Subject: Mapping drone with laser scanner, 400 a year

Hello,

We hire out survey crews and want our own quadcopter for mapping with lidar and camera. It is a premium tool: accuracy and field life matter more than price.

It carries a removable sensor module of up to 1.1 kg. Our lidar is 93 mm across and 76 mm long, weighs about 490 g, and mounts on its base by four M3 screws on an 80 mm circle and two 3 mm pins 76 mm apart. A downward camera and an inertial unit sit with it, and the three must stay aligned. Aircraft of this size lean about 15 degrees at our mapping speed; the sensors should be level then. We need satellite position and heading.

Take-off mass must stay below 4 kg, our pilots' class limit. We want 30 minutes in the air with a fifth of the charge left. Our chargers serve 21.6 V packs, and hover should draw no more than 420 W. Full lift should be at least 1.6 times the weight.

Standing ready with propellers off, it must fit within 550 x 490 x 310 mm. The legs should fold by hand for storage. On flat ground the sensors need 20 mm of clearance, and a touchdown at 1 m/s must do no damage. We fly in dry but dusty weather.

Crews change battery and propellers without tools; one hand key is acceptable for the sensor module. Propellers have been fitted to the wrong motors before, and that must become impossible. Our workshop must be able to replace a broken arm without soldering.

The maker is a precision metalworking and electronics shop. It can't lay up composites or cut composite sheet, and it assembles by hand.

Regards,
Survey operations

---

## What 4 kg and 30 minutes demand

At the class limit, hover takes 4 × 9.81 = 39 N, or 9.8 N a rotor. Full lift must reach 63 N. Thirty minutes at 420 W with a fifth left needs 420 × 0.5 / 0.8 = 263 Wh. The other load cases are a touchdown at 1 m/s, and full lift at one end of the aircraft with none at the other.

## Layout

| Choice | Taken | Weighed | Why it loses |
|---|---|---|---|
| Rotors | four, 372 mm | six | Within 550 x 490 mm, six in a hexagon reach only about 230 mm each. The disc area falls from 0.43 to 0.25 m², so hover needs about 1.3 times the shaft power: some 425 W before the motors' own losses |
| Frame | one cross tube, two side booms | four radial arms | Less tube, but four roots to clamp and plug in under the battery, where this has two |
| Level sensors | fuselage fixed 15° nose up | gimbal | Its mass has no room under 4 kg, and it adds joints below the aircraft |
| Cells | 24 | 18 | 18 × 12.6 = 227 Wh, which lasts 26 minutes at 420 W with a fifth left; a 50 A peak would also take 16.7 A from each cell, against 13 allowed |
| Module joint | dovetail and plug | four screws and a loose lead | Loose screws and a hand-made connection in the field |

Rotors stand 395 mm apart across and 448 mm along, which leaves 23 mm between discs side by side. The fixed pitch suits one speed only; in hover the sensors look 15° off. The ground sensor therefore has its own tilted seat and looks plumb in hover.

The satellite antennas stand over the two tees, 383 mm apart, which gives a baseline for heading.

## Lift and current

| Each rotor | Needed | Available |
|---|---|---|
| Hover at 3.9 kg, 4,800 rpm, 9.5 N | 0.16 N m | 0.20 rated |
| Full, 6,600 rpm, 17.9 N | 0.30 N m | 0.34 peak |

The bought motor kit turns 380 rpm a volt, so it gives 0.025 N m an ampere: 6.4 A in hover and 12 A at full lift. These are motor currents; hover needs only 4,800 / 380 = 12.6 V plus losses, so the 21.6 V pack itself gives less. The propeller sits directly on the motor. Each shaft runs in two 4 x 11 x 4 shielded bearings; the motor is otherwise open, which dry weather allows but dust may not, as the air gap is 0.3 mm.

Full speed alone needs 6,600 / 380 = 17.4 V. An empty pack gives 18 V, which leaves 0.6 V for all resistance at 12 A, so full lift can't be counted on at the end of the charge.

Six cells in series make 21.6 V. Four in parallel share a 50 A peak at 12.5 A each, against 13 A allowed. The speed controllers' own limits let through 4 × 14 = 56 A, or 14 A a cell, so the flight controller must cap the sum at 50 A; even sharing is to be measured.

## Two sides on one chassis

The cross tube is two carbon halves, 22 mm outside with 1 mm walls; the booms are 18 mm. The halves lie in a milled 7075 channel under screwed caps, and two 2.5 mm pins key each one. With full lift at one end only, a side twists its tube by 17.9 N × 224 mm = 4.0 N m. If the pins took all of it, each would see 4.0 / 0.011 / 2 = 182 N, or 37 MPa of shear.

A bonded aluminium liner backs the carbon in each clamp. A 1 m/s touchdown puts an estimated 23 MPa of shear in the carbon there, against 70 or more at break; a drop test must confirm it.

## Propellers that refuse the wrong motor

A hexagon nut would need a tool. Here two sprung pins reach through the hub's ears, and pinching them frees the propeller. Horns on the seat drive the hub, and an O-ring in a taper centres it and takes up the play.

The centre cones differ by hand. Anticlockwise motors have a thin tip 6.3 mm high, clockwise ones a thick stub. A clockwise hub has a blind pocket 3.3 mm deep, so on the wrong motor it stands 3 mm proud and can't latch. The thick stub won't enter the other hub's 3.7 mm hole.

## Legs

Each leg hinges under its boom and folds 97.7°. A sprung hook holds it open, lying straight above its own pivot so that load doesn't prise it off. The rear legs' lower parts are the data link's aerials.

## Sensors on soft mounts

Eight silicone dampers carry the mount, with 3 mm of travel each way between metal stops. Its resonance is estimated at about 23 Hz, against 80 Hz from the rotors in hover. Each damper's longer neck goes down, as the damper plate is 2 mm thick and the outriggers are 1.5 mm.

The module slides into a 60° dovetail from the front. A sprung gate drops in front of it, a floating connector mates, and one M3 screw removes the play. Dowels align lidar, inertial unit and camera; in each pair that locates a sensor, the second dowel stands in a slot so that spacing errors can't jam it.

## Pieces, at 400 aircraft a year

| Pieces | Material | Process and what it asks |
|---|---|---|
| Cross tubes, booms, leg tubes | carbon | bought; cross tubes and booms drilled in jigs |
| Chassis, forks, sockets, leg locks | 7075 | milled; inside corners to suit the cutter |
| Tees, pods, tube clamps, receiver, sensor cases | 6061 | milled |
| Motor base, tie rod | 6061 | turned |
| Bell, catch pins | 7075 | turned |
| Side plates, deck | 6061, 5052 | laser-cut, as composite sheet is ruled out; deck bent |
| Outriggers, damper plate | 7075 | milled from sheet, as a laser leaves fine cracks in its edges |
| Shell, nose, battery case, cell holders | PC-ABS V0 | moulded; draft, and sloping shut-offs at notches |
| Propellers, latch levers | PA6-GF30 | moulded; blunt blade edges so that they fill |
| Dampers | silicone | moulded |
| Bus plates | nickel-plated DC01 | laser-cut, spot welded |

Motor kits, bearings, cells, sensors, connectors and screws are bought. The moulded pieces must come from a moulder, as the maker has no such shop.

## Leads, assembly and service

Power, signal and antenna leads run inside the tubes. Each side ends in one power plug, keyed signal plugs and coaxial antenna plugs. One slack lead crosses the dampers.

Motors go on pods. Booms are bonded into the tees, and forks and pods onto the booms, with the leads drawn through. Boards and chassis go into the shell. The two finished sides are then laid on their keys, clamped and plugged in from above while the bay is open. Deck, side plates and nose close it.

For repair, a whole side with two motors lifts out the same way. A single motor still has soldered leads.

The battery slides out to the rear after two side buttons are pressed.

## Check against the brief

| Target | Verdict |
|---|---|
| Payload 1.1 kg | to be tested: the estimated lift carries it at 4 kg, but the mount's strength is unproven |
| Below 4 kg | to be weighed. The budget is 3.6 kg, but the pieces add up to 1.29 battery + 1.06 module + 1.54 rest = 3.89 kg, or 3.93 with a full 1.1 kg module |
| 30 minutes, a fifth left | 302 × 0.8 / 420 = 0.575 hours, or 34.5 minutes; to be tested |
| 21.6 V | met: 6 × 3.6 V. The charging lead, with the pack's blade plug and its seventh way grounded, isn't in the model yet |
| 420 W in hover | to be tested: 19 A × 21.6 V = 410 W estimated at 9.5 N a rotor. At the full 4 kg it would be 410 × (9.8 / 9.5)^1.5 = 430 W, which misses the target. Take-off mass must therefore be held to 3.93 kg, where it is 410 × (9.64 / 9.5)^1.5 = 419 W. Two windows in each side plate save 12 g, which pays for the 10 g that the damper plate gains at 2 mm; with whole side plates it would be 410 × (9.67 / 9.5)^1.5 = 421 W. With 1 W to spare on an estimate, hover power measured at that mass must confirm the limit |
| Lift 1.6 times weight | to be tested: an estimated 71.6 / 39.2 = 1.8 at 4 kg on a charged pack; not assured near empty. There 1.6 times takes 6,180 rpm, or 16.3 V, and the resistances must be shown to fit in the 1.7 V left |
| 550 x 490 x 310 mm | met: 491 x 440 x 276 |
| 20 mm clearance | met: 30, and 27 with the mount on its lower stop |
| Touchdown at 1 m/s | to be tested. The damper plate is the weak spot: at 1.5 mm it would see an estimated 440 MPa against 503 at yield. That is too close, as a crack from a hard landing could drop the module on a later flight, so the plate is 2 mm thick. The same force then gives 440 × (1.5 / 2)² = 248 MPa. A stiffer plate takes a harder blow, though: if nothing else gave way, the force would grow by (2 / 1.5)^1.5 = 1.54, and the stress would be 381 MPa. The outriggers stay 1.5 mm thick and must pass on that harder blow: they hold only if the first force gave them under 503 / 1.54 = 327 MPa, which must be worked out. A drop test with the full module must confirm both |
| Level at 15° lean | met at that lean only |
| Position and heading | provided for; accuracy to be tested |
| Lidar fit, sensor alignment | fit met: 93 x 76 mm, four M3 on an 80 mm circle, pins 76 mm apart; alignment to be tested |
| Folding legs | met |
| Battery and propellers without tools | met |
| One key for the module | met; it must be drawn out by its body, as a pull at the lidar cocks the dovetail |
| No wrong propeller | met |
| Arm changed without soldering | met, as a complete side |
| Dust | open motors and a vented shell; to be tested |
| Premium cost | not costed |
| Field life | not shown: wear of bearings, hinges and catches, and the cells' cycles, need endurance tests |

design.py (build123d, millimetres) builds the pieces and their assembly, and ends with product, the parts list, where each made piece names the folder of its shop programs. Its other words: bodies: what moves as one, the first standing still; joins: how the copies of a body hold; joints: a tree, each at 0 in the pose drawn; stops: copies that meet at the end of a range; springs: their two ends; cables: drawn only; order: each copy with the way it comes from, and how far; show: about six seconds of the product at work; bends: pressed aside as the other moves; yearly: how many are made in a year; spec: the ratings, loads, sizes and flows of such a product; drives: what moves each axis; tools: tool points with their payload; balances: it walks, flies, swims or balances. Part 1 of 5:

FILE: design.py
"""H-frame mapping quadcopter with its lidar module.

The nose points to -y. Arm pieces lie about their rotor's axis, +Y inboard along the boom.
Fuselage and module pieces lie about the cross tube's middle, in x, u (aft) and v (up), pitched nose up.
"""
import functools
import math

from build123d import *


# ---- Airframe
ROTOR_X, ROTOR_Y, BOOM_Z = 197.5, 224, 184
PITCH = 15  # the fuselage lies level in cruise
CROSS_D, BOOM_D, LEG_D, TUBE_WALL = 22, 18, 10, 1
BOND, LEAD = 0.1, 0.4  # radial glue gap, and lead-in chamfer
CROSS_START = 12.5  # the halves leave a gap for the harness
ROOT_L, ROOT_WAY_D, ROOT_FLANGE, ROOT_TAPER = 45, 17, 0.5, (0.8, 10)  # a bonded liner takes the clamp's shear, and thins out beyond it
TEE_BOOM_R, TEE_BOOM_L, TEE_BOOM_SEAT = 10.3, 38, 12
TEE_CROSS_R, TEE_CROSS_L, TEE_CROSS_SEAT = 12.2, 37.5, 15
TEE_BOLTS, CLOSE_HOLE, TEE_WAY_D, TEE_BLEND = (21, 32), 2.6, 15, 3
LINER_L, LINER_WAY_D, LINER_EDGE = 23, 14, 0.8  # takes the tee's bolts, whose tips end inside its wall
STUD_Y, STUD_D, STUD_L = 31, 1.6, 3  # clocks a boom in its tee
MAST_X, MAST_R, MAST_FOOT, MAST_SPIGOT_R, MAST_SPIGOT_H, MAST_WAY_D = 6, 12.4, 14, 10.8, 5, 12
SLEEVE_TOP, SLEEVE_WALL = 73, 1.4
DISC_R, DISC_Z, DISH_T, RADOME_H, RADOME_WALL, DISC_SCREW_R, RADOME_PILOT_L = 29, 59, 2, 8, 1.5, 24.5, 5.5

# ---- Pod and speed controller
POD_R, POD_HALF, POD_UNDER, POD_WALL, POD_FLOOR = 21.5, 8, -7, 1.5, 2
POD_NECK, POD_SPIGOT_R, POD_SPIGOT_L, POD_WAY_D = 24, BOOM_D / 2 - TUBE_WALL - BOND, 23, 10
CLIP_ROOM_D, CLIP_ROOM = 9, 3.5  # under the motor's shaft
POD_BOSS_AT, POD_BOSS_R, POD_SINK_R, POD_WAY_END, POD_PILOT = 16.4, 2.8, 8.5, 18.5, 1.6
ESC_R, ESC_T, ESC_TOP, PAD_T, PAD_GAP = 19.4, 1.2, 2.8, 0.5, 0.4
ESC_POWER, ESC_SIGNAL = [(-3.2, 16.2), (3.2, 16.2)], (0, 11.2)
PHASES, PHASE_D = [(-4.4, -16), (0, -16.6), (4.4, -16)], 2.4
COVER_RIM_R, COVER_R, COVER_T, COVER_RIB, COVER_POST_R, COVER_SEAT = 21.4, 19.9, 1.3, 0.6, 3.1, -0.6
COVER_RINGS, COVER_SLOT = (7.4, 9.7, 12, 14.3, 16.6), 1.2

# ---- Motor, from its mounting face
BASE_R, BASE_T, MOTOR_SCREW_AT, BASE_PILOT = 19, 4.2, 12.5, 1
TOWER_R, TOWER_H, BASE_WINDOW_AT, BASE_WINDOW_D = 7, 14, 13, 7.5
SHAFT_D, BEARING_D, BEARING_W, BEARING_SHOULDER, BEARING_Z = 4, 11, 4, 0.7, (-BASE_PILOT, 10)  # 694ZZ; the lower one lies flush, so the clip under it slides on from the side
STATOR_R, STACK_Z, STACK_H, COIL_OVER, SLOTS, POLES = 18.2, 6.3, 6, 1.5, 18, 24
RING_R, RING_WALL, RING_Z, RING_TOP, AIR_GAP = 21, 0.9, 5, 14.5, 0.3
BELL_UNDER, BELL_TOP, BELL_FLAT_R, BELL_WINDOW_AT, BELL_WINDOW_D = 14.4, 18, 11.5, 14.8, 6.5
BELL_NOSE_R, BELL_ROOM_R, BELL_RIM_R, SHIM_T, SHAFT_END, SHAFT_TOP = 2.8, 18.8, RING_R - RING_WALL - 0.03, 0.3, -3, 20.5

# ---- Propeller and its catch
SEAT_T, SEAT_SCREW_Y, LUG_X, LUG_T, LUG_W, LUG_TOP, LUG_STEP = 1.6, 7.5, 9, 3, 17, 28, 1
CATCH_Z, CATCH_D, CATCH_NECK_D, CATCH_HEAD_D, CATCH_TRAVEL = 23.5, 4, 1.8, 6.5, 3.1
CONE_R, CONE_PLAY, CONE_WAY_D, CONE_BORE = 4, 0.03, 3.4, (SHAFT_D + 0.05, SHAFT_TOP - BELL_TOP + 0.2)
CATCH_END, CATCH_SHOULDER, CATCH_HEAD_X, CATCH_HEAD_T = CONE_R - CONE_PLAY + CATCH_TRAVEL, 15.2, 18.8, 2  # a pinched pin stops on the cone
CONE_TIP, CONE_STUB = (1.8, 6.3), (3, 3.1)  # radius and height over the lugs: anticlockwise hubs have a hole for the tip, clockwise ones a blind pocket for the stub
HORN_H, HORN_R, HUB_HOLE = 3, 2, 2 * CONE_TIP[0] + 0.1
# An O-ring on the cone is squeezed by a sixth in the hub's taper seat: it centres the hub, and lifts it against both pins with about 30 N
HUB_RING, HUB_RING_Z, HUB_SEAT_R, HUB_SEAT_H, HUB_FLOAT, CATCH_LEAD = (6, 1.5), 26.6, (3.75, 5.2), 0.8, 0.1, 0.3
KEYHOLE_D, KEYHOLE_Z = CATCH_D + 2 * HUB_FLOAT, CATCH_Z + HUB_FLOAT  # with the hub pressed onto the lugs, the pins stand free in its keyholes and spring home
RING_GROOVE_W, RING_LIP, RING_LAND, RING_LEAD, RING_LEAD_L = 1.6, 0.3, 0.1, 20, 1.3  # a lip keeps the ring in its groove; it is greased and stretched on over a taper
HUB_T, HUB_W, EAR_X, EAR_T, EAR_LOW = 4, 12, 12.2, 3.1, 19.9
HUB_PLATE, HUB_RIB, CROWN_R, CROWN_H = (8.5, 11.5), (7.6, 1.6, 2), 5.5, 0.8  # half length and half width; half length, thickness and depth
HUB_PARTING, BLADE_CONE = LUG_TOP + HUB_T / 2, 0.3  # the blades pull in line with the hub, and rise a little, so that their pull relieves their lift
BLADE_EDGE = 0.6  # blunt, so that the mould fills
# radius, leading edge y, trailing edge y, their heights over the hub's parting, thickness, camber
BLADE = [(14, 5.7, -5.7, 0, 0, 3.8, 0), (19, 5.9, -6, 0.1, -0.2, 3.9, 0), (27, 7, -9.5, 1, -3.3, 3.4, 0.3), (37, 10, -17, 2.2, -7.6, 3, 0.9),
         (49, 12, -22.5, 2.8, -9.6, 2.7, 1.4), (66, 12.5, -23, 2.8, -7.6, 2.5, 1.5), (90, 12, -20.5, 2.8, -4.1, 2.3, 1.3), (118, 10.5, -17, 2.9, -1.6, 2, 1),
         (145, 9, -13, 2.9, 0.1, 1.8, 0.8), (166, 7.5, -10, 2.9, 1, 1.6, 0.6), (179, 6, -8, 2.8, 1.4, 1.4, 0.4), (186, 2, -5.5, 2.4, 1.7, 1.1, 0.1)]
BLADE_ANGLES = (136, 13, 24.5, 139)

# ---- Leg; socket and lock lie about the hinge, the leg along -Z
SPLAY, ROLL, FOLD = 5, 3, 97.7
FORK_END, FORK_W, FORK_GAP, FORK_STOP, FORK_BLOCK = 47, 16.8, 13.1, -15.5, 27.4
FORK_SCREWS, FORK_SLOT = (31, 43), 1  # the screws clock the pod; either end of their slots gives the fork its roll
LIP_Y, LIP_T, LIP_W = 25.5, 2, 8
HINGE_Y, HINGE_Z, HINGE_D, HINGE_R = 35.5, -20, 4, 4.3
HINGE_SHOULDER, HINGE_THREAD = 2.5, 4  # a shoulder screw from each side leaves the axis free
SOCKET_W, LEG_Y, SOCKET_SEAT, SOCKET_END, COLLAR_L, SOCKET_ROUND, SOCKET_WAIST = 12, -4.2, -11.5, -23.5, 2, 4.5, -6.5
LOCK_AT, LOCK_W, LOCK_SWING, LOCK_SPRING_Z = (-8.6, -3), 6, 12, -9
LOCK_BACK, LOCK_UNDER, LOCK_TAIL, LOCK_TOP, LOCK_TIP, LOCK_THROAT, LOCK_ROUND = -15, -12.8, -15, 8.5, (-9.1, 5.85), -11.5, 2
LOCK_SPRING_SEAT, LOCK_SPRING_HOLE, LOCK_SLOT_FLOOR, GLUE_HOLE_Z, GLUE_HOLE_D = -5.7, 3.5, -6.2, -18.5, 1.5
LEG_END, FOOT_R, FOOT_H, FOOT_SOLE = -162.8, 6.2, 7.5, 2
AERIAL_TOP, AERIAL_CAP, AERIAL_SPIGOT_L = -101.5, 9, 12  # the lower part of a rear leg
# The aerial's lead crosses the hinge in a slot, 1 outboard of the axis: there its length stays within 0.4 through the fold, and it bends to R4.5 at the least
COAX_Y, COAX_HOLE, COAX_WAY = -1, 2.5, 3.5  # in the front legs these holes drain the booms
COAX_SLOT_W, COAX_SLOT_Y, COAX_SLOT_Z = 3, -2.4, -5  # its floor and its end; the stop face lies outboard of it
COAX_BUSH_BORE, FORK_BUSH_L, SOCKET_BUSH_L = 1.7, 10.6, COAX_SLOT_Z - SOCKET_SEAT  # they line its way through the metal

# ---- Fuselage
SIDE_X, SIDE_T, BELLY, DECK_V, DECK_T, ROOF = 40.8, 1.2, -14.5, 12.6, 1, 69.5
BOW_U, BOW_CROWN, BOW_RAKE, BOW_BLEND, STERN_U, STERN_RAKE, SHELL = -105.5, 7.5, 24.5, 2.5, 76, 8, 1.6
SHUT_OFF, NOSE_DRAFT = 3, 0.6  # the lean of the notches' and windows' edges, where a mould's halves shut on each other, and of the nose's skin
BROW_V, BROW_RAKE, BULKHEAD_U, BULKHEAD_X, BULKHEAD_TOP = 53, 17, -85.5, 35.5, 56
VENTS, VENT_INNER, VENT_W = [(7.8, 19), (3.4, 23), (-1, 27), (-5.4, 30.5), (-9.8, 34.5)], 4.6, 1.9  # height and outer end
NOSE_SCREWS, LEDGE_T, LEDGE_W = [(-36, -102.3), (0, -108.3), (36, -102.3)], 4.3, 5.6
NOSE_POSTS, RADAR_POSTS, RADAR_U, RADAR_T = [(-24, 50), (24, 50)], [(-20, 30), (20, 30)], -104.7, 2
CHASSIS_U, CHASSIS_BOLT_U, CLAMP_X, CLAMP_L, CLAMP_GAP, CLAMP_EAR = 17.5, 14.3, 13, 27.5, 0.15, 4.5
CLAMP_SCREW_X, CLAMP_THREAD = (17, 36.5), 6.3  # a line of screws at each end of the cap
KEY_X, KEY_L, SIDE_SCREW_V, POST_X, POST_U = (20, 30), 4, -10, 30, -60
STANDOFFS, STANDOFF_L = [(-POST_X, POST_U), (POST_X, POST_U), (0, 62.5)], 25
TIE_AT, TIE_D, CHASSIS_THREAD, SIDE_THREAD, CLAMP_SEAT_D = (56, 7), 5, 7, 5.8, 6
DECK_TABS = [(-82, -58), (18, 44)]
RAIL_T = 4
RAILS = {"Top": dict(u=(-80, 68), v=(56.9, 65.4), screws=(-71, -11, 50), slots=[(-58, -25), (3, 34)]),
         "Mid": dict(u=(-58, 58), v=(25.5, 34), screws=(-49, 4, 50), slots=[(-37, -8)])}
RAIL_TAB_L, RAIL_TAB_TOP = 12, 69  # meets the key rib of a battery that is upside down
SIDE_WINDOWS, SIDE_WINDOW_V = [(-46, 3), (13, 56)], (35.5, 55.5)  # between the rails, beside the battery; they save 12 g
BOARD_T, BOARD_V = 1.6, -7.9
POWER_U, POWER_SIZE, POWER_HOLES, POWER_NOSE = -68, (72, 42), [(31, -12), (31, 16)], (10, 3.5)  # far enough forward to draw a side's plug with its wires on
PILOT_U, PILOT_SIZE, PILOT_HOLES, PILOT_HOLE_D = 38.5, (57, 39), [(23, -14), (8, 14)], 6.4
# The flight controller floats between eight foam washers, 1 clear of everything: 39 g with its weight on about 3.5 N/mm resonate near 47 Hz, under the rotors' 79 to 110
SOFT_WASHER, SOFT_FITTED, PILOT_POST_R, PILOT_WASHER = (8.5, 4.6, 5), 3.7, 2.25, (8, 2.7, 0.8)  # the posts set the squeeze
WEIGHT_T, WEIGHT_TAPE_T, SWAY = 2, 0.2, 1
XT30_X, XT30_PITCH, XT30_SIZE, XT30_BODY_L, XT30_NOSE, XT30_PLUG_L = 7.5, 5, (10, 5.2), 8, (8.8, 4.2, 6), 13.7  # one XT30 connector for each side
SONAR_AT, SONAR_D, SONAR_L, SONAR_SCREW = (-24, 56), 19, 28, 7
SONAR_SEAT_R, SONAR_DROP, SONAR_WAY, SONAR_WAY_D = 11.8, 3.4, 5, 6.5  # the seat is level in hover, so the sensor looks plumb, past the module's tail
MODULE_X, MODULE_U, MODULE_SIZE, MODULE_SCREW = 34, 36, (8, 33, 25), 9  # receiver and radio stand on the shell's floor
RADIO_PAD_T = 0.7  # leads the radio's heat into the deck
PORT_X, PORT_V, PORT_D, PORT_L = 18, 0, 12, 8  # status lamp and service port in the stern
PAYLOAD_WAY, PLUG_SLOT = (20, -28), (11.5, 5)  # the slots pass a lead with its plug
SIGNAL_LANES, SIGNAL_U, BATTERY_PAD_X, BATTERY_PAD_U = (9, 3.2), 24, 9, POWER_U - 16  # where the wires land
POWER_LEAD, PILOT_LEAD_U, RADAR_LEAD, MODULE_LEAD, SENSOR_LEAD, PORT_LEAD_U = (20, POWER_U + 12), 30, (25.3, 38.5), (18, 47), (25.3, 47), 53.5

# ---- Battery latch, about its pin, +X outward
LATCH_X, LATCH_U, LATCH_V, LATCH_SWING = 38.5, -88, 28.5, 7
LEVER_T, BUTTON_Y, BUTTON_R, BUTTON_TOP, BUTTON_ROOM = 2.5, -8, 6.3, 10, 8.2
HOOK_Y, HOOK_L, HOOK_Z, HOOK_W, HOOK_TIP = 15.5, 5, 8.85, 3.3, 0.05
BLOCK_HALF, BLOCK_FLOOR, BLOCK_SCREW_X, BLOCK_SCREW_Z = 8, -3, -5.5, 4.5

# ---- Battery: 6S4P, 21.6 V, 14 Ah, 302 Wh
CELL_D, CELL_L, CELL_PITCH, CELL_U, CELL_V = 18.4, 65, 19.4, -62.5, 44.2
CELL_SHOULDER, CELL_CAP_R, CELL_RING = 0.3, 4, (17.6, 10, 0.25)  # flat-topped; a ring of fish paper covers the rim at the plus
HOLDER_T, HOLDER_BORE, HOLDER_WALL, HOLDER_SINK = 6, 18.5, 0.9, 0.2  # the poles stand proud of the holders, so the flat plates reach them
LAP_L, LAP_T, LAP_GAP, POCKET_WALL = 1.5, 0.6, 0.1, 1.1  # the halves lap and are laid in sealant; the latches' pockets are blind
PACK_X, PACK_U, PACK_H, PACK_R, PACK_WALL, PACK_LEAD = 36.5, (-82.5, 95), 57.4, 4.5, 1.3, 2.5
BAND_X, BAND_V, BAND_END = 39.8, (34, 56.5), 80
GRIP_U, GRIP_X, GRIP_V = 78.5, 58, (16.5, 46)
PACK_STOP_X, PACK_STOPS, PACK_PLAY = 14, (22, 53), 0.5  # the ribs that meet the bulkhead; what hooks and socket have to spare there
PACK_KEY_U, PACK_KEY_V, PACK_KEY_X = (-74, -56), 23.2, 39.3
HOLDER_RIBS, HOLDER_RIB_V = (0.5, 6.5), 22  # ribs in the case reach into the holders' scallops, at these columns
BUS_T, FOAM_R, FOAM_SIZE, CELL_PAD_SIZE, CELL_PAD_X = 0.3, 2, (140, 9, 3), (140, 12, 2), 13  # both pads are squeezed by 30 to 35 %
PAPER_T, PAPER_R, PAPER_HALF, PAPER_WINDOW_D = 0.3, 8, 21.5, 6  # fish paper over the plates, open only where a lead is soldered
COMB_T, COMB_H, COMB_V, COMBS = 2, 5.2, (-8.7, 9.5), [(side, u) for side in (-1, 1) for u in (-56, -17, 22)] + [(1, 72)]  # they hold the leads in their lanes
TAP_LANES, TAP_SLOT, MAIN_LANE, MAIN_SLOT, MAIN_COLUMNS, MINUS_TAB_W = (-4.5, -7), 1.2, 6, 3, (0, 7), 10
BAY_PAD_AT, BAY_PAD_SIZE = (28, 62), (24, 8, 3)  # squeezed by about 30 % under the pack, so that it can't rattle in its rails
PROBE_X, PROBES = 22.7, [(3, 1), (4, -1)]  # column and row of the cells that carry a thermistor
BMS_U, BMS_SIZE, BMS_PAD_X, PLUG_SIZE = -76.2, (69, 37), 31, (34, 10)
SOCKET_FLANGE = (2.5, 1, 0.2)  # its rim and thickness, and the sealant in which it lies behind the case's window
BMS_POLES, BMS_TAP_X, BMS_BUTTON_V, BMS_PROBE_V = (6, -2), 32, 7, 16.3
BMS_TAPS = [(1, 1, MAIN_LANE - 0.9, 2.8), (-1, 2, TAP_LANES[0], -7), (1, 3, TAP_LANES[0], -2.8), (-1, 5, TAP_LANES[1], -9.8), (1, 6, TAP_LANES[1], -7)]  # each balancing lead: side, column of cells, lane, pad
PLUG_PITCH, PLUG_HOLE, PLUG_BLADE, GUIDE_X, GUIDE_D, WIRE_HOLE = 3.5, 2, (0.8, 6, 7), 14, 2.5, 3
SWITCH_AT, SWITCH_D, BREATHER_AT, BREATHER_HOLE, BREATHER = (22, 58.5), 7, (9, 58.5), 2.5, (8, 0.3)

# ---- Suspension and mount
SPACER_L, MOUNT_T, PLATE_T, DAMPER_H, DAMPER_NECK, DAMPER_R, SAG = 8, 1.5, 2, 10, 6, 5.2, 3  # the damper plate is thicker than the outriggers, as a touchdown bends it most
DAMPERS, RETAINERS = [(48.5, -84), (40, -68), (50, -39), (50, 7)], [(36, -81), (43, -7)]
RETAINER_HOLE, RETAINER_BORE, RETAINER_WASHER_T = 7, 3.2, 0.8
MOUNT_WINDOW_X, MOUNT_WINDOW_U = (28, 37), (-42, -28)  # the damper plate stays whole between the retainers and the receiver's screws
OUTRIGGER_V = BELLY - SPACER_L
PLATE_V = OUTRIGGER_V - MOUNT_T - DAMPER_H
MOUNT_V = PLATE_V - PLATE_T
RECEIVER_X, RECEIVER_U, RECEIVER_T, DOVETAIL_W, DOVETAIL_H, DOVETAIL_PLAY = 23, (-62, -2), 6.5, 30, 4.7, 0.2
RECEIVER_SCREW_X, RECEIVER_SCREW_U, BLOCK_SCREW_U = 19.5, (-36, -9), -57
GATE_U, GATE_T, GATE_TOP, GATE_LIFT, GATE_PIN, GATE_BLOCK_L = -62.05, 2.9, -21, 4.2, (13, -29), 10
GATE_GRIP, GATE_RAMP, GATE_TONGUE_X, GATE_PLAY = 1.8, 0.8, 9, 0.25
RAMP_ANGLE = 20  # of gate and shoe, to the travel: dry anodised faces would lock only at a friction of 0.65
GATE_LEDGE, GATE_SPRING_U, GATE_SPRING_TOP = 1.7, -59.5, -22.5
SHOE_X, SHOE_T, SHOE_END, SHOE_SCREWS = 19, 2, -2.5, [(x, u) for x in (-8.5, 8.5) for u in (-45, -16)]
FLARE, FLARE_L, STOP_U, STOP_X, STOP_H, SHOE_CLAMP = 2, 8, -6, 16, 2, (-28, -39.8)  # mouth, end stop and clamp screw of the dovetail
CAM_X, CAM_RAMP, CHANNEL_X, CHANNEL_U, PLUG_U, PLUG_TONGUE = 12, 3.5, 6.2, -56, (-26, -13), (4.5, 4)  # the shoe's noses, and the plug between them
SOCKET_SCREWS, PAYLOAD_PLUG_SCREWS = [(-8.5, 4.5), (8.5, 4.5)], [(-3.2, -23.3), (3.2, -23.3)]
SHOE_V = MOUNT_V - RECEIVER_T - 0.3
GATE_TONGUE = SHOE_V + 1.8

# ---- Lidar module
NECK_X, NECK_U, NECK_FRONT, NECK_SKIRT, CASE_WALL = 30, (-54, 14), (8, -45), -72, 1.3
NECK_V, NECK_ROOF, PLUG_WAY = SHOE_V - SHOE_T, 1.5, (0, -17)
NECK_SCREWS = [(x, u) for x in (-26.5, 26.5) for u in (-19.5, 10.5)]
LOGGER_LID_T, CAMERA_LID_T = 2, 1.5
LOGGER_X, LOGGER_U, LOGGER_V = 49, (-28, 39), (-76.5, -64)
LOGGER_SCREWS = [(x, u) for x in (-45.5, 45.5) for u in (-24.5, 35.5)]
LOGGER_BOARD_U, LOGGER_BOARD_V, LOGGER_BOARD_SIZE, LOGGER_HOLES = 8.5, -73, (80, 57), [(x, u) for x in (-36, 36) for u in (-15, 30)]
CARD_X, CARD_SLOT, CAMERA_CARD = -18, (14, 3), (20, -104)  # in the rear walls of logger and camera
IMU_X, IMU_U, IMU_V, IMU_SIZE = 30, (-18, 34), -92, (40, 30, 11)
IMU_CASE_SCREWS, IMU_SCREWS = [(x, u) for x in (-26.5, 26.5) for u in (-14.5, 30.5)], [(x, u) for x in (-16, 16) for u in (2, 24)]
MODULE_WAY, GROMMET_HOLE, GROMMET_D, GROMMET_T = (0, -11), 6, 9, 1.5  # leads of camera and inertial unit
BOARD_WINDOW_D, UNIT_LEAD_X, LOGGER_LEAD = 8, 12, (9, -1.5)  # these rise through the board to their sockets; those of aircraft and lidar stand behind
CAMERA_X, CAMERA_U, CAMERA_V, CAMERA_R = 52, (-18, 43), -118, 6
CAMERA_SCREWS, SENSOR_SCREWS = [(x, u) for x in (-48.5, 48.5) for u in (0, 30)], [(x, u) for x in (-35, 35) for u in (-1, 30)]
LENS_U, HOOD_R, HOOD_L, HOOD_SCREW_AT, LENS_R = 12.5, 30, 30, 26.5, 22.5
LIDAR_U, LIDAR_V, LIDAR_R, LIDAR_BASE, LIDAR_CAP_R, LIDAR_L, LIDAR_CAP_T = -31, -119, 46.5, 19, 44.5, 76, 4
FLUTES, FLUTE_STARTS, FLUTE_PITCH, FLUTE, FLUTE_Z, FLUTE_DEEP = 9, (-58, 166), 9, (12, 3.6), 7.5, 1.5
LIDAR_SCREW_AT, LIDAR_DOWEL_X = 40, 38
BRACKET_X, BRACKET_LUG, BRACKET_TOP_SCREW, BRACKET_SIDE_SCREW = 50, 7, (20, -69.3), (46, -98)
# Pairs of dowels hold lidar, inertial unit and camera in line with each other
DOWEL_D, DOWEL_SLIP, BRACKET_DOWEL_X, CASE_DOWEL_L, CASE_DOWEL_IN, SENSOR_DOWEL_L, SENSOR_DOWEL_IN = 2.5, 0.03, 27, 6, 4, 12, 4.5
DOWEL_SLOT, LID_SLOT, LIDAR_SLOT = (3.2, DOWEL_D + DOWEL_SLIP), (3.5, 2.7), (4, 3.05)  # the second dowel of a pair only clocks, so it stands in a slot
CASE_DOWELS, SENSOR_DOWELS = [(-26.5, 8), (26.5, 8)], [(-16, 13), (16, 13)]

THREAD_PITCH, M2_DEPTH = {2: 0.4, 2.5: 0.45, 3: 0.5}, 5
CLIP_D, CLIP_W = 3.2, 0.65  # grooves for DIN 6799
CLEAR = {2: 2.4, 2.2: 2.4, 2.5: 2.9, 3: 3.4}
PILOT_D, TIGHT, DOWEL_TIGHT, FREE = 1.8, 0.02, 0.01, 0.05  # for 2.2 thread-forming screws; what the reamed hole is under a shaft, under an m6 dowel, or over a pin
SPRING_PIN_D, PIVOT_HOLE = 2, 2.1  # ISO 8752, and the eye of a rocker that turns on it
UP, DOWN, AFT, FORE, RIGHT, LEFT = (0, 0, 1), (0, 0, -1), (0, 1, 0), (0, -1, 0), (1, 0, 0), (-1, 0, 0)
ON_FLOOR, HANGING = (Align.CENTER, Align.CENTER, Align.MIN), (Align.CENTER, Align.CENTER, Align.MAX)
CUT = Mode.SUBTRACT


# ================================================================ Modelling helpers
def sin(degrees):
    return math.sin(math.radians(degrees))


def cos(degrees):
    return math.cos(math.radians(degrees))


def tan(degrees):
    return math.tan(math.radians(degrees))


def ring_of(radius, count, start=0):
    return [(radius * cos(start + 360 * k / count), radius * sin(start + 360 * k / count)) for k in range(count)]


def both_sides(points):
    return [(side * x, y) for side in (-1, 1) for x, y in points]


def facing(x, y, z, way=UP):
    """A place on a face that looks that way: holes and screw shanks go in against it."""
    return Location(Plane((x, y, z), z_dir=way))


def across(u):
    """The plane at u, with x to the right and v up; it looks forward."""
    return Plane.XZ.offset(-u)


def outline(points, plane=Plane.XY):
    """A sketch through corners (a, b), or (a, b, radius) where they are rounded."""
    corners = [p[:2] for p in points]
    if sum(a[0] * b[1] - a[1] * b[0] for a, b in zip(corners, corners[1:] + corners[:1])) < 0:
        corners.reverse()
    with BuildSketch(plane) as sketch:
        Polygon(*corners, align=None)
        for a, b, radius in (p for p in points if len(p) == 3):
            fillet(sketch.vertices().sort_by_distance((a, b, 0))[0], radius)
    return sketch.sketch


def symmetric(half):
    return [*half, *((-p[0], *p[1:]) for p in reversed(half))]


def rectangle(a0, a1, b0, b1, radius=0, plane=Plane.XY):
    return outline([(a, b, radius)[:3 if radius else 2] for a, b in ((a0, b0), (a1, b0), (a1, b1), (a0, b1))], plane)


def block(x0, x1, y0, y1, z0, z1, mode=Mode.ADD):
    extrude(rectangle(x0, x1, y0, y1, plane=Plane.XY.offset(z0)), z1 - z0, mode=mode)


def turn(points, mode=Mode.ADD):
    """Revolves a section of (radius, height) corners about Z."""
    revolve(outline(points, Plane.XZ), Axis.Z, mode=mode)


def drill(places, d, depth):
    with Locations(*places):
        Cylinder(d / 2, depth, align=HANGING, mode=CUT)


def bore(places, d, depth, lead=LEAD):
    """A seat with its lead-in."""
    drill(places, d, depth)
    with Locations(*places):
        Cone(d / 2, d / 2 + lead, lead, align=HANGING, mode=CUT)


def spigot(place, radius, length):
    """A round peg with its lead-in."""
    boss([place], radius, length - LEAD)
    with Locations(place * Pos(0, 0, length - LEAD)):
        Cone(radius, radius - LEAD, LEAD, align=ON_FLOOR)


def slot(places, size, depth, rotation=0):
    with BuildSketch(*places) as sketch:
        SlotOverall(*size, rotation=rotation)
    extrude(sketch.sketch, -depth, mode=CUT)


def tap(places, d, depth):
    """Blind threads, over a tapping hole that is two pitches deeper."""
    drill(places, d, depth)
    drill(places, d - THREAD_PITCH[d], depth + 2 * THREAD_PITCH[d])


def boss(places, radius, height, draft=0.0, mode=Mode.ADD):
    with Locations(*places):
        if draft:
            Cone(radius, radius - height * tan(draft), height, align=ON_FLOOR, mode=mode)
        else:
            Cylinder(radius, height, align=ON_FLOOR, mode=mode)


def at_height(points, z, way=UP):
    return [facing(x, y, z, way) for x, y in points]


def round_corners(sketch, radius, near):
    """Fillets the corners of the open sketch that the test picks."""
    fillet([v for v in sketch.vertices() if near(v.X, v.Y)], radius)


def room_with_bosses(a0, a1, b0, b1, bosses, radius, corner, z, lugs=(), lug_l=0):
    """A milled pocket that leaves screw bosses standing on its walls; lugs are long ones, for two holes."""
    with BuildSketch(Plane.XY.offset(z)) as sketch:
        with Locations(((a0 + a1) / 2, (b0 + b1) / 2)):
            Rectangle(a1 - a0, b1 - b0)
        with Locations(*bosses):
            Circle(radius, mode=CUT)
        for lug in lugs:
            with Locations(lug):
                SlotCenterToCenter(lug_l, 2 * radius, mode=CUT)
        pocket = sketch.faces().sort_by(SortBy.AREA)[-1]
        add(pocket, mode=Mode.REPLACE)
        fillet(sketch.vertices(), corner)
    return sketch.sketch


def make_sleeve(outer_d, inner_d, length):
    """Tubes, spacers and washers; coil springs at their fitted length."""
    with BuildPart() as sleeve:
        turn([(inner_d / 2, 0), (outer_d / 2, 0), (outer_d / 2, length), (inner_d / 2, length)])
    return sleeve.part


# ================================================================ Tubes, tees and antennas
CROSS_L, BOOM_L, LINER_R = ROTOR_X - TEE_CROSS_SEAT - CROSS_START, ROTOR_Y - POD_NECK - TEE_BOOM_SEAT, CROSS_D / 2 - TUBE_WALL - BOND
STUDS = [(0, -STUD_Y), (0, STUD_Y)]


def make_cross_tube(side):
    """Roll-wrapped carbon, along +Z from its inner end; the keys' holes follow the fuselage's pitch."""
    with BuildPart() as tube:
        add(make_sleeve(CROSS_D, CROSS_D - 2 * TUBE_WALL, CROSS_L))
        drill([facing(0, CROSS_D, ROTOR_X - x - CROSS_START, AFT) for x in TEE_BOLTS], CLOSE_HOLE, 2 * CROSS_D)
        down = Vector(side * cos(PITCH), -sin(PITCH), 0)
        drill([facing(*(down * CROSS_D + (0, 0, x - CROSS_START)), down) for x in KEY_X], DOWEL_D + FREE, CROSS_D)
    return tube.part


def make_tube_liner():
    """Along +Z from the cross tube's outer end."""
    r, way, c = LINER_R, LINER_WAY_D / 2, LINER_EDGE
    with BuildPart() as liner:
        turn([(way + c, 0), (r - LEAD, 0), (r, LEAD), (r, LINER_L - LEAD), (r - LEAD, LINER_L), (way + c, LINER_L), (way, LINER_L - c), (way, c)])
        drill([facing(0, r, x - TEE_CROSS_SEAT, AFT) for x in TEE_BOLTS], 2.5, 2 * r)
    return liner.part


def make_boom():
    """Roll-wrapped carbon, drilled in one jig; it lies about its rotor's axis."""
    r, end = BOOM_D / 2, facing(0, POD_NECK + BOOM_L, 0, AFT)
    with BuildPart() as boom:
        boss([facing(0, POD_NECK, 0, AFT)], r, BOOM_L)
        drill([end], BOOM_D - 2 * TUBE_WALL, BOOM_L)
        drill([facing(r, y, 0, RIGHT) for y in FORK_SCREWS], CLOSE_HOLE, BOOM_D)
        drill([(0, ROTOR_Y - STUD_Y, r)], STUD_D + 0.1, r)
        drill([facing(0, HINGE_Y + COAX_Y, -r, DOWN)], COAX_WAY, r)
    return boom.part


def make_root_liner():
    """Along +Z from the cross tube's inner end; its flange guards the harness from the carbon's edge, and the keys reach into its wall."""
    r, way, rim, c, (thinner, taper_l) = LINER_R, ROOT_WAY_D / 2, CROSS_D / 2 - 0.1, LINER_EDGE, ROOT_TAPER
    with BuildPart() as liner:
        turn([(way + c, -ROOT_FLANGE), (rim, -ROOT_FLANGE), (rim, 0), (r, 0), (r, ROOT_L - 0.3), (r - 0.3, ROOT_L), (way + thinner, ROOT_L), (way, ROOT_L - taper_l), (way, c - ROOT_FLANGE)])
        drill([facing(r, 0, x - CROSS_START, RIGHT) for x in KEY_X], DOWEL_D + FREE, r)
    return liner.part


def make_tee():
    """The boom runs along Y, the cross tube comes from +X, the antenna stands on top."""
    with BuildPart() as tee:
        with Locations((MAST_X, 0, 0)):
            Sphere(MAST_R, rotation=(0, 0, 180))
        boss([(MAST_X, 0, 0)], MAST_R, MAST_FOOT)
        boss([facing(MAST_X, 0, 0, RIGHT)], TEE_CROSS_R, TEE_CROSS_L - MAST_X)
        boss([facing(0, -TEE_BOOM_L, 0, AFT)], TEE_BOOM_R, 2 * TEE_BOOM_L)
        creases = [edge for edge in tee.edges(Select.NEW).filter_by(GeomType.BSPLINE) if abs(math.hypot((edge @ 0.5).X, (edge @ 0.5).Z) - TEE_BOOM_R) < 0.01]
        fillet(creases, TEE_BLEND)  # as the ball mill leaves them
        spigot(Pos(MAST_X, 0, MAST_FOOT), MAST_SPIGOT_R, MAST_SPIGOT_H)
        ends = [facing(0, side * TEE_BOOM_L, 0, (0, side, 0)) for side in (-1, 1)]
        bore(ends, BOOM_D + 2 * BOND, TEE_BOOM_L - TEE_BOOM_SEAT)
        drill(ends[:1], TEE_WAY_D, 2 * TEE_BOOM_L)
        bore([facing(TEE_CROSS_L, 0, 0, RIGHT)], CROSS_D + 2 * BOND, TEE_CROSS_L - TEE_CROSS_SEAT)
        drill([facing(TEE_CROSS_L, 0, 0, RIGHT)], TEE_WAY_D + 1, TEE_CROSS_L - 1)
        bore([(MAST_X, 0, MAST_FOOT + MAST_SPIGOT_H)], MAST_WAY_D, MAST_FOOT + MAST_SPIGOT_H)
        drill([facing(x, MAST_R, 0, AFT) for x in TEE_BOLTS], CLOSE_HOLE, 2 * MAST_R)
        drill(at_height(STUDS, TEE_BOOM_R), STUD_D, STUD_L)
    return tee.part


def make_antenna_sleeve():
    height, bore = SLEEVE_TOP - MAST_FOOT, MAST_SPIGOT_R + 1.5 * BOND
    lean = height * tan(0.55)
    with BuildPart() as sleeve:
        turn([(bore, 0), (MAST_R, 0), (MAST_R - lean, height, 1.5), (0, height), (0, height - SLEEVE_WALL), (bore - 2 * lean, height - SLEEVE_WALL, 0.6)])
    return sleeve.part


DISC_SCREWS = ring_of(DISC_SCREW_R, 4, 45)


def make_antenna_stalk():
    height, bore = DISC_Z - MAST_FOOT, MAST_SPIGOT_R + 1.5 * BOND
    lean = height * tan(0.55)
    with BuildPart() as stalk:
        turn([(bore, 0), (MAST_R - 0.3, 0), (MAST_R - 0.3 + lean, height, 1), (DISC_R, height, 0.6), (DISC_R, height + DISH_T), (3, height + DISH_T), (3, height), (bore - lean, height, 0.6)])
        drill(at_height(DISC_SCREWS, height + DISH_T), CLEAR[2.2], DISH_T)
    return stalk.part


def make_radome(drilled=True):
    inner, roof = DISC_R - RADOME_WALL, RADOME_H - RADOME_WALL
    with BuildPart() as radome:
        turn([(inner, 0), (DISC_R, 0), (DISC_R - 0.2, RADOME_H, 2), (0, RADOME_H), (0, roof), (inner - 0.2, roof, 0.6)])
        boss(at_height(DISC_SCREWS, roof, DOWN), 2.2, roof, draft=1)
        if drilled:
            drill(at_height(DISC_SCREWS, 0, DOWN), PILOT_D, RADOME_PILOT_L)
    return radome.part


def make_helix_antenna():
    with BuildPart() as antenna:
        turn([(0, -6), (MAST_WAY_D / 2 - BOND, -6), (MAST_WAY_D / 2 - BOND, 0), (9.5, 0), (9.5, 5), (8.5, 5), (8.5, 48), (0, 48)])
    return antenna.part


def make_patch_antenna():
    """With the compass on its board, far from the battery's current"""
    with BuildPart() as antenna:
        boss([(0, 0, 0)], 21.5, 1)
        extrude(rectangle(-14, 14, -14, 14, 3, Plane.XY.offset(1)), 5)
    return antenna.part


# ================================================================ Pod
POD_POSTS, MOTOR_SCREWS, SEAT_SCREWS = ring_of(POD_BOSS_AT, 4, 45), ring_of(MOTOR_SCREW_AT, 4), ring_of(SEAT_SCREW_Y, 2, 90)


def teardrop(z):
    """The pod seen from below: round the motor, tapering to the boom."""
    tangent = math.degrees(math.atan2(POD_NECK, TEE_BOOM_R) - math.acos(POD_R / math.hypot(TEE_BOOM_R, POD_NECK)))
    with BuildSketch(Plane.XY.offset(z)) as sketch:
        Circle(POD_R)
        add(outline(symmetric([(POD_R * cos(tangent), POD_R * sin(tangent)), (TEE_BOOM_R, POD_NECK)])))
    return sketch.sketch


def make_pod():
    room, ceiling = POD_R - POD_WALL, POD_HALF - POD_FLOOR
    with BuildPart() as pod:
        extrude(teardrop(POD_UNDER), POD_HALF - POD_UNDER)
        spigot(facing(0, POD_NECK, 0, AFT), POD_SPIGOT_R, POD_SPIGOT_L)
        bore([facing(0, 0, POD_UNDER, DOWN)], 2 * room, ESC_TOP - POD_UNDER)
        with BuildSketch(Plane.XY.offset(ESC_TOP)) as upper:
            Circle(room)
            with PolarLocations(POD_BOSS_AT + 3, 4, 45):
                SlotCenterToCenter(6, 2 * POD_BOSS_R, mode=CUT)
            round_corners(upper, 2.1, lambda x, y: math.hypot(x, y) > room - 0.01 and min(abs(x), abs(y)) > 1)
        extrude(amount=ceiling - ESC_TOP, mode=CUT)
        boss([(0, 0, ESC_TOP + PAD_GAP)], POD_SINK_R, ceiling - ESC_TOP - PAD_GAP)  # takes the controller's heat
        drill([facing(0, POD_NECK + POD_SPIGOT_L, 0, AFT)], POD_WAY_D, POD_NECK + POD_SPIGOT_L - POD_WAY_END)
        drill([facing(POD_SPIGOT_R, y, 0, RIGHT) for y in FORK_SCREWS], 2.5, 2 * POD_SPIGOT_R)
        drill([facing(0, HINGE_Y + COAX_Y, -POD_SPIGOT_R, DOWN)], COAX_WAY, POD_SPIGOT_R)
        bore([(0, 0, POD_HALF)], 2 * TOWER_R, POD_PILOT)
        drill([(0, 0, POD_HALF)], CLIP_ROOM_D, CLIP_ROOM)
        drill(at_height(MOTOR_SCREWS, POD_HALF), CLEAR[3], POD_FLOOR)
        drill(at_height(PHASES, POD_HALF), PHASE_D, POD_FLOOR)
        drill(at_height(POD_POSTS, POD_HALF), 2, POD_HALF - ESC_TOP)
    return pod.part


def cover_wells():
    with BuildPart() as wells:
        boss(at_height(POD_POSTS, -POD_HALF), 2.25, COVER_SEAT + POD_HALF, draft=0.8)
    return wells.part


def make_pod_cover():
    face, board = -POD_HALF + COVER_RIB, ESC_TOP - ESC_T
    with BuildPart() as cover:
        boss([(0, 0, -POD_HALF)], COVER_RIM_R, POD_UNDER + POD_HALF)
        boss([(0, 0, POD_UNDER)], COVER_R, face + COVER_T - POD_UNDER)
        drill([facing(0, 0, -POD_HALF, DOWN)], 2 * (COVER_R - 1.6), COVER_RIB)
        with BuildSketch(Plane.XY.offset(-POD_HALF)):
            with PolarLocations(COVER_R / 2 - 0.5, 8, 22.5):
                Rectangle(COVER_R - 1, 1.5)
            Circle(4.5)
        extrude(amount=COVER_RIB)
        with BuildSketch(Plane.XY.offset(face)):
            for middle in (-45, 0, 45, 135, 180, 225):
                for radius in COVER_RINGS[:2 if middle % 90 else None]:
                    half = 22.5 - math.degrees((0.9 + COVER_SLOT / 2) / radius)
                    ends = [(radius * cos(middle + k * half), radius * sin(middle + k * half)) for k in (-1, 0, 1)]
                    SlotArc(Edge.make_three_point_arc(*ends), COVER_SLOT)
        extrude(amount=COVER_T, mode=CUT)
        boss(at_height(POD_POSTS, -POD_HALF), COVER_POST_R + 0.15, board + POD_HALF, draft=0.8)
        add(cover_wells(), mode=CUT)
        drill(at_height(POD_POSTS, board), CLEAR[2], board - COVER_SEAT)
    return cover.part


def make_speed_controller():
    with BuildPart() as board:
        boss([(0, 0, 0)], ESC_R, ESC_T)
        drill(at_height(POD_POSTS, ESC_T), 2.2, ESC_T)
    return board.part


def make_thermal_pad():
    with BuildPart() as pad:
        boss([(0, 0, 0)], POD_SINK_R - 0.5, PAD_T)
    return pad.part


# ================================================================ Motor
def make_motor_base():
    low, high, c = BEARING_Z[0] + BEARING_W, BEARING_Z[1], 0.3
    seat, pilot = (BEARING_D - 0.014) / 2, TOWER_R - 0.03  # N7
    with BuildPart() as base:
        turn([(seat, c - BASE_PILOT), (seat + c, -BASE_PILOT), (pilot - c, -BASE_PILOT), (pilot, c - BASE_PILOT), (pilot, 0), (BASE_R, 0), (BASE_R, BASE_T), (TOWER_R + 1, BASE_T),
              (TOWER_R + 1, STACK_Z), (TOWER_R, STACK_Z), (TOWER_R, TOWER_H - c), (TOWER_R - c, TOWER_H), (seat + c, TOWER_H), (seat, TOWER_H - c),
              (seat, high), (seat - BEARING_SHOULDER, high), (seat - BEARING_SHOULDER, low), (seat, low)])
        drill(at_height(MOTOR_SCREWS, BASE_T), 3, BASE_T)
        drill(at_height(ring_of(BASE_WINDOW_AT, 4, 45), BASE_T), BASE_WINDOW_D, BASE_T)
        drill(at_height(PHASES, BASE_T), PHASE_D, BASE_T)
    return base.part


def make_stator():
    """The laminated stack with its pole shoes."""
    with BuildPart() as stator:
        with BuildSketch(Plane.XY.offset(STACK_Z)):
            Circle(STATOR_R)
            Circle(STATOR_R - 0.9, mode=CUT)
            with PolarLocations(STATOR_R, SLOTS, 180 / SLOTS):
                Rectangle(3, 1.4, mode=CUT)
            with PolarLocations(13, SLOTS):
                Rectangle(9.4, 1.6)
            Circle(9.6)
            Circle(TOWER_R + 0.03, mode=CUT)
        extrude(amount=STACK_H)
    return stator.part

def make_winding():
    """Eighteen coils, each round one tooth, linked by the crossover wires below the stack."""
    with BuildPart() as winding:
        with BuildSketch(Plane.XY.offset(STACK_Z - COIL_OVER)):
            with PolarLocations(0, SLOTS):
                Polygon((9.7, -1.5), (17, -2.6), (17, 2.6), (9.7, 1.5), align=None)
        extrude(amount=STACK_H + 2 * COIL_OVER)
        turn([(9, STACK_Z - COIL_OVER), (10.5, STACK_Z - COIL_OVER), (10.5, STACK_Z), (9, STACK_Z)])
        add(make_stator(), mode=CUT)
    return winding.part


def make_magnet_ring():
    iron, face = RING_R - RING_WALL, STATOR_R + AIR_GAP
    with BuildPart() as ring:
        turn([(iron, RING_Z), (RING_R, RING_Z), (RING_R, RING_TOP), (iron, RING_TOP)])
        with BuildSketch(Plane.XY.offset(STACK_Z - 0.5)):
            with PolarLocations(face + 0.9, POLES):
                Rectangle(1.8, 3.9)
        extrude(amount=STACK_H + 1)
    return ring.part


def make_bell():
    rim, seat, skirt = BELL_RIM_R, (SHAFT_D - TIGHT) / 2, RING_TOP - 1.5
    with BuildPart() as bell:
        turn([(seat, TOWER_H), (BELL_NOSE_R, TOWER_H), (BELL_NOSE_R, BELL_UNDER), (BELL_ROOM_R, BELL_UNDER), (BELL_ROOM_R, skirt), (rim - 0.3, skirt), (rim, skirt + 0.3), (rim, RING_TOP),
              (RING_R - 0.2, RING_TOP), (RING_R - 0.2, RING_TOP + 0.7), (BELL_FLAT_R + 3, BELL_TOP - 1.3), (BELL_FLAT_R, BELL_TOP), (seat, BELL_TOP)])
        drill(at_height(ring_of(BELL_WINDOW_AT, 10), BELL_TOP), BELL_WINDOW_D, BELL_TOP)
        drill(at_height(SEAT_SCREWS, BELL_TOP), 2.5, BELL_TOP)
    return bell.part


def make_motor_shaft():
    r, groove, root = SHAFT_D / 2, BEARING_Z[0] - SHIM_T, CLIP_D / 2
    with BuildPart() as shaft:
        turn([(0, SHAFT_END), (r - 0.2, SHAFT_END), (r, SHAFT_END + 0.2), (r, groove - CLIP_W), (root, groove - CLIP_W), (root, groove), (r, groove), (r, SHAFT_TOP - 0.3), (r - 0.3, SHAFT_TOP), (0, SHAFT_TOP)])
    return shaft.part


# ================================================================ Propeller and catch
def make_catch_seat():
    outer, deck = LUG_X + LUG_T, BELL_TOP + SEAT_T
    with BuildPart() as seat:
        extrude(outline(symmetric([(3.5, -11, 3), (LUG_X - 1, -LUG_W / 2, 3.2), (outer, -LUG_W / 2), (outer, LUG_W / 2), (LUG_X - 1, LUG_W / 2, 3.2), (3.5, 11, 3)]), Plane.XY.offset(BELL_TOP)), SEAT_T)
        for x in (-outer, LUG_X):
            extrude(outline(symmetric([(LUG_W / 2, deck), (LUG_W / 2, LUG_TOP + HORN_H, HORN_R)]), Plane.YZ.offset(x)), LUG_T)
        block(-outer, outer, -HUB_W / 2 - 0.1, HUB_W / 2 + 0.1, LUG_TOP - HUB_FLOAT, LUG_TOP + HORN_H, CUT)  # the horns drive the hub
        for side in (-1, 1):  # room for the fillets of the hub's ears
            block(side * (outer - LUG_STEP), side * outer, -LUG_W / 2, LUG_W / 2, LUG_TOP - LUG_STEP, LUG_TOP + HORN_H, CUT)
        drill([facing(outer, 0, CATCH_Z, RIGHT)], CATCH_D, 2 * outer)
        bore([(0, 0, deck)], 2 * CONE_R, SEAT_T)
        drill(at_height(SEAT_SCREWS, deck), CLEAR[2.5], SEAT_T)
    return seat.part


def make_hub_cone(tip=CONE_TIP):
    """Centres seat and propeller on the shaft, guides the catch spring, and takes propellers of one hand only."""
    r, neck, tip_r, top = CONE_R - CONE_PLAY, HUB_RING[0] / 2, tip[0], LUG_TOP + tip[1]
    lip_r, lip_z = neck + RING_LIP, HUB_RING_Z + RING_GROOVE_W
    lead_r = max(tip_r, lip_r - RING_LEAD_L * tan(RING_LEAD))
    lead_z = lip_z + RING_LAND + (lip_r - lead_r) / tan(RING_LEAD)
    step = [(tip_r, lead_z)] * (tip_r < lead_r)
    with BuildPart() as cone:
        turn([(0, BELL_TOP), (r, BELL_TOP), (r, HUB_RING_Z), (neck, HUB_RING_Z), (neck, lip_z), (lip_r, lip_z), (lip_r, lip_z + RING_LAND), (lead_r, lead_z), *step,
              (tip_r, top - 0.5), (tip_r - 0.5, top), (0, top)])
        drill([facing(0, 0, BELL_TOP, DOWN)], *CONE_BORE)
        drill([facing(CONE_R, 0, CATCH_Z, RIGHT)], CONE_WAY_D, 2 * CONE_R)
    return cone.part


def make_o_ring(bore, cord):
    with BuildPart() as ring:
        Torus((bore + cord) / 2, cord / 2)
    return ring.part


def make_catch_pin():
    """Along Z from the rotor's axis; pressed in, its neck comes into the hub's keyhole."""
    r, neck, head, end = CATCH_D / 2 - 0.025, CATCH_NECK_D / 2, CATCH_HEAD_D / 2, CATCH_HEAD_X + CATCH_HEAD_T
    with BuildPart() as pin:
        turn([(0, CATCH_END - 1), (1.2, CATCH_END - 1), (1.2, CATCH_END), (r, CATCH_END), (r, LUG_X - CLIP_W), (CLIP_D / 2, LUG_X - CLIP_W), (CLIP_D / 2, LUG_X), (r, LUG_X), (r, CATCH_SHOULDER - CATCH_LEAD),
              (r - CATCH_LEAD, CATCH_SHOULDER), (neck, CATCH_SHOULDER), (neck, CATCH_HEAD_X), (head, CATCH_HEAD_X), (head, end - 0.5), (head - 0.5, end), (1, end), (0, end - 1)])
    return pin.part


def blade_curve(row, share):
    """Across the blade, from its leading edge: the mean line (0), the back (1) or the face (-1)."""
    radius, lead, trail, z_lead, z_trail, thick, camber = row
    points = []
    for t in (0, 0.08, 0.25, 0.5, 0.75, 1):
        fullness = 2.6 * math.sqrt(t) * (1 - t)
        mean = HUB_PARTING + (radius - BLADE[0][0]) * tan(BLADE_CONE) + z_lead + (z_trail - z_lead) * t + 4 * camber * t * (1 - t)
        points.append(Vector(radius, lead + (trail - lead) * t, mean + share * (BLADE_EDGE + (thick - BLADE_EDGE) * fullness) / 2))
    return Edge.make_spline(points, parameters=[0, 0.13, 0.3, 0.53, 0.76, 1])


@functools.cache
def blade():
    sections = []
    for row in BLADE:
        back, face = blade_curve(row, 1), blade_curve(row, -1)
        sections.append(Wire([back, Edge.make_line(back @ 1, face @ 1), face, Edge.make_line(face @ 0, back @ 0)]))
    return Solid.make_loft(sections)


@functools.cache
def propeller_blank():
    top, outer, (plate_x, plate_y), (rib_x, rib_t, rib_h) = LUG_TOP + HUB_T, EAR_X + EAR_T, HUB_PLATE, HUB_RIB
    lean, flank = (LUG_TOP - EAR_LOW) * tan(0.6), HUB_W / 2 - 0.2
    with BuildPart() as flanks:
        extrude(outline(symmetric([(HUB_W / 2 - 0.8, EAR_LOW - 1), (HUB_W / 2, HUB_PARTING), (HUB_W / 2 - 0.1, top + 1)]), Plane.YZ), outer + 1, both=True)
    with BuildPart() as propeller:
        extrude(outline(symmetric([(outer, top, 0.3), (outer, HUB_PARTING), (outer - lean, EAR_LOW), (EAR_X + lean, EAR_LOW), (EAR_X, LUG_TOP, LUG_STEP)]), Plane.XZ), HUB_W, both=True)
        add(flanks.part, mode=Mode.INTERSECT)
        quarter = [(plate_x, plate_y, 2), (plate_x, flank, 1), (plate_x + 2, flank)]  # the plate carries the blades' pull round the centre hole
        extrude(outline(symmetric([*quarter, *((x, -y, *r) for x, y, *r in reversed(quarter))]), Plane.XY.offset(HUB_PARTING)), HUB_T / 2, both=True)
        for side in (-1, 1):  # a hub that is put on crosswise stands on the horns by these
            block(-rib_x, rib_x, side * (plate_y - 0.5), side * (plate_y - 0.5 - rib_t), LUG_TOP - rib_h, LUG_TOP)
        boss([(0, 0, top)], CROWN_R, CROWN_H, draft=45)
        turn([(HUB_SEAT_R[0], LUG_TOP), (HUB_SEAT_R[0] + HUB_SEAT_H, LUG_TOP - HUB_SEAT_H), (HUB_SEAT_R[1] - 0.1, LUG_TOP - HUB_SEAT_H), (HUB_SEAT_R[1], LUG_TOP)])
        boss([(0, 0, LUG_TOP)], HUB_RING[0] / 2 + RING_LIP + 0.25, RING_LEAD_L + 0.5, draft=RING_LEAD, mode=CUT)  # room for the cone's lip
        add([blade(), blade().rotate(Axis.Z, 180)])
        extrude(outline(symmetric([(CATCH_NECK_D / 2 + 0.25, EAR_LOW), (CATCH_NECK_D / 2 + 0.05, CATCH_Z)]), Plane.YZ), outer + 1, both=True, mode=CUT)
    return propeller.part


def drill_keyholes():
    drill([facing(EAR_X + EAR_T + 1, 0, KEYHOLE_Z, RIGHT)], KEYHOLE_D, 2 * (EAR_X + EAR_T + 1))


def make_propeller_ccw(drilled=True):
    with BuildPart() as propeller:
        add(propeller_blank())
        if drilled:
            drill_keyholes()
            drill([(0, 0, LUG_TOP + HUB_T + CROWN_H)], HUB_HOLE, HUB_T + CROWN_H)
    return propeller.part


def make_propeller_cw(drilled=True):
    with BuildPart() as propeller:
        mirror(propeller_blank(), Plane.XZ)
        boss([(0, 0, LUG_TOP)], CONE_STUB[0] + 0.1, CONE_STUB[1] + 0.2, draft=0.6, mode=CUT)
        if drilled:
            drill_keyholes()
    return propeller.part


# ================================================================ Leg
def make_fork():
    with BuildPart() as fork:
        with BuildSketch(Plane.YZ):
            add(outline([(FORK_BLOCK, -3), (FORK_BLOCK, FORK_STOP), (HINGE_Y - 1.6, HINGE_Z - HINGE_R - 3.5, HINGE_R + 0.2), (FORK_END, -TEE_BOOM_R - 1.5), (FORK_END, -3)]))
        extrude(amount=FORK_W / 2, both=True)
        block(-FORK_GAP / 2, FORK_GAP / 2, POD_NECK, FORK_END, 2 * FORK_STOP, FORK_STOP, CUT)
        block(-LIP_W / 2, LIP_W / 2, LIP_Y, FORK_BLOCK, FORK_STOP, FORK_STOP + LIP_T)
        boss([facing(0, POD_NECK, 0, AFT)], TEE_BOOM_R, FORK_END - POD_NECK)
        bore([facing(0, FORK_END, 0, AFT)], BOOM_D + 2 * BOND, FORK_END - POD_NECK)
        drill([facing(FORK_W / 2, HINGE_Y, HINGE_Z, RIGHT)], HINGE_D, FORK_W)
        with BuildSketch(Plane.YZ):
            with Locations(*[(y, 0) for y in FORK_SCREWS]):
                SlotCenterToCenter(FORK_SLOT, CLOSE_HOLE, rotation=90)
        extrude(amount=TEE_BOOM_R, both=True, mode=CUT)
        drill([facing(0, HINGE_Y + COAX_Y, FORK_STOP, DOWN)], COAX_HOLE, -FORK_STOP)
    return fork.part


def make_socket():
    """Its top bears on the fork; the splay pushes it there on landing."""
    front, back = LEG_Y - SOCKET_W / 2, LEG_Y + SOCKET_W / 2
    top = (FORK_STOP - HINGE_Z) / cos(SPLAY)
    with BuildPart() as socket:
        with BuildSketch(Plane.YZ) as side:
            add(outline([(front, SOCKET_END + COLLAR_L), (back, SOCKET_END + COLLAR_L), (back, 0), (0, top), (front, top + front * tan(SPLAY))]))
            add(rectangle(0, 9, 0, 9), mode=CUT)
            Circle(HINGE_R)
            with Locations(LOCK_AT):
                Circle(2.3)
            fillet(side.vertices().filter_by(lambda corner: abs(corner.X - front) < 0.01 and abs(corner.Y - LOCK_AT[1]) < 2.3), 1.8)
        extrude(amount=SOCKET_W / 2, both=True)
        with BuildSketch(Plane.XY.offset(SOCKET_END)):  # the inboard side is rounded
            add(rectangle(-SOCKET_W, SOCKET_W, LEG_Y, back + 1))
            add(outline(symmetric([(SOCKET_W / 2, front), (SOCKET_W / 2, back, SOCKET_ROUND)])), mode=CUT)
        extrude(amount=SOCKET_WAIST - SOCKET_END, mode=CUT)
        boss([(0, LEG_Y, SOCKET_END)], SOCKET_W / 2 - 0.1, COLLAR_L)
        bore([facing(0, LEG_Y, SOCKET_END, DOWN)], LEG_D + 2 * BOND, SOCKET_SEAT - SOCKET_END, 0.3)
        drill([facing(0, COAX_Y, SOCKET_SEAT, DOWN)], COAX_HOLE, top - SOCKET_SEAT)
        with BuildSketch(across(COAX_SLOT_Y)):
            with Locations((0, COAX_SLOT_Z + SOCKET_W / 2)):
                SlotOverall(SOCKET_W, COAX_SLOT_W, rotation=90)
        extrude(amount=COAX_SLOT_Y - HINGE_R, mode=CUT)
        half = LOCK_W / 2 + 0.15
        extrude(rectangle(-half, half, LOCK_AT[1] - 3.6, LOCK_AT[1] + 3.6, 1.1, across(LOCK_SLOT_FLOOR)), 6, mode=CUT)
        drill([facing(0, front, LOCK_SPRING_Z, FORE)], LOCK_SPRING_HOLE, LOCK_SPRING_SEAT - front)
        drill([facing(0, front, GLUE_HOLE_Z, FORE)], GLUE_HOLE_D, 2)
        drill([facing(SOCKET_W / 2, 0, 0, RIGHT)], 3, SOCKET_W)
        drill([facing(SOCKET_W / 2, *LOCK_AT, RIGHT)], SPRING_PIN_D, SOCKET_W)
    return socket.part
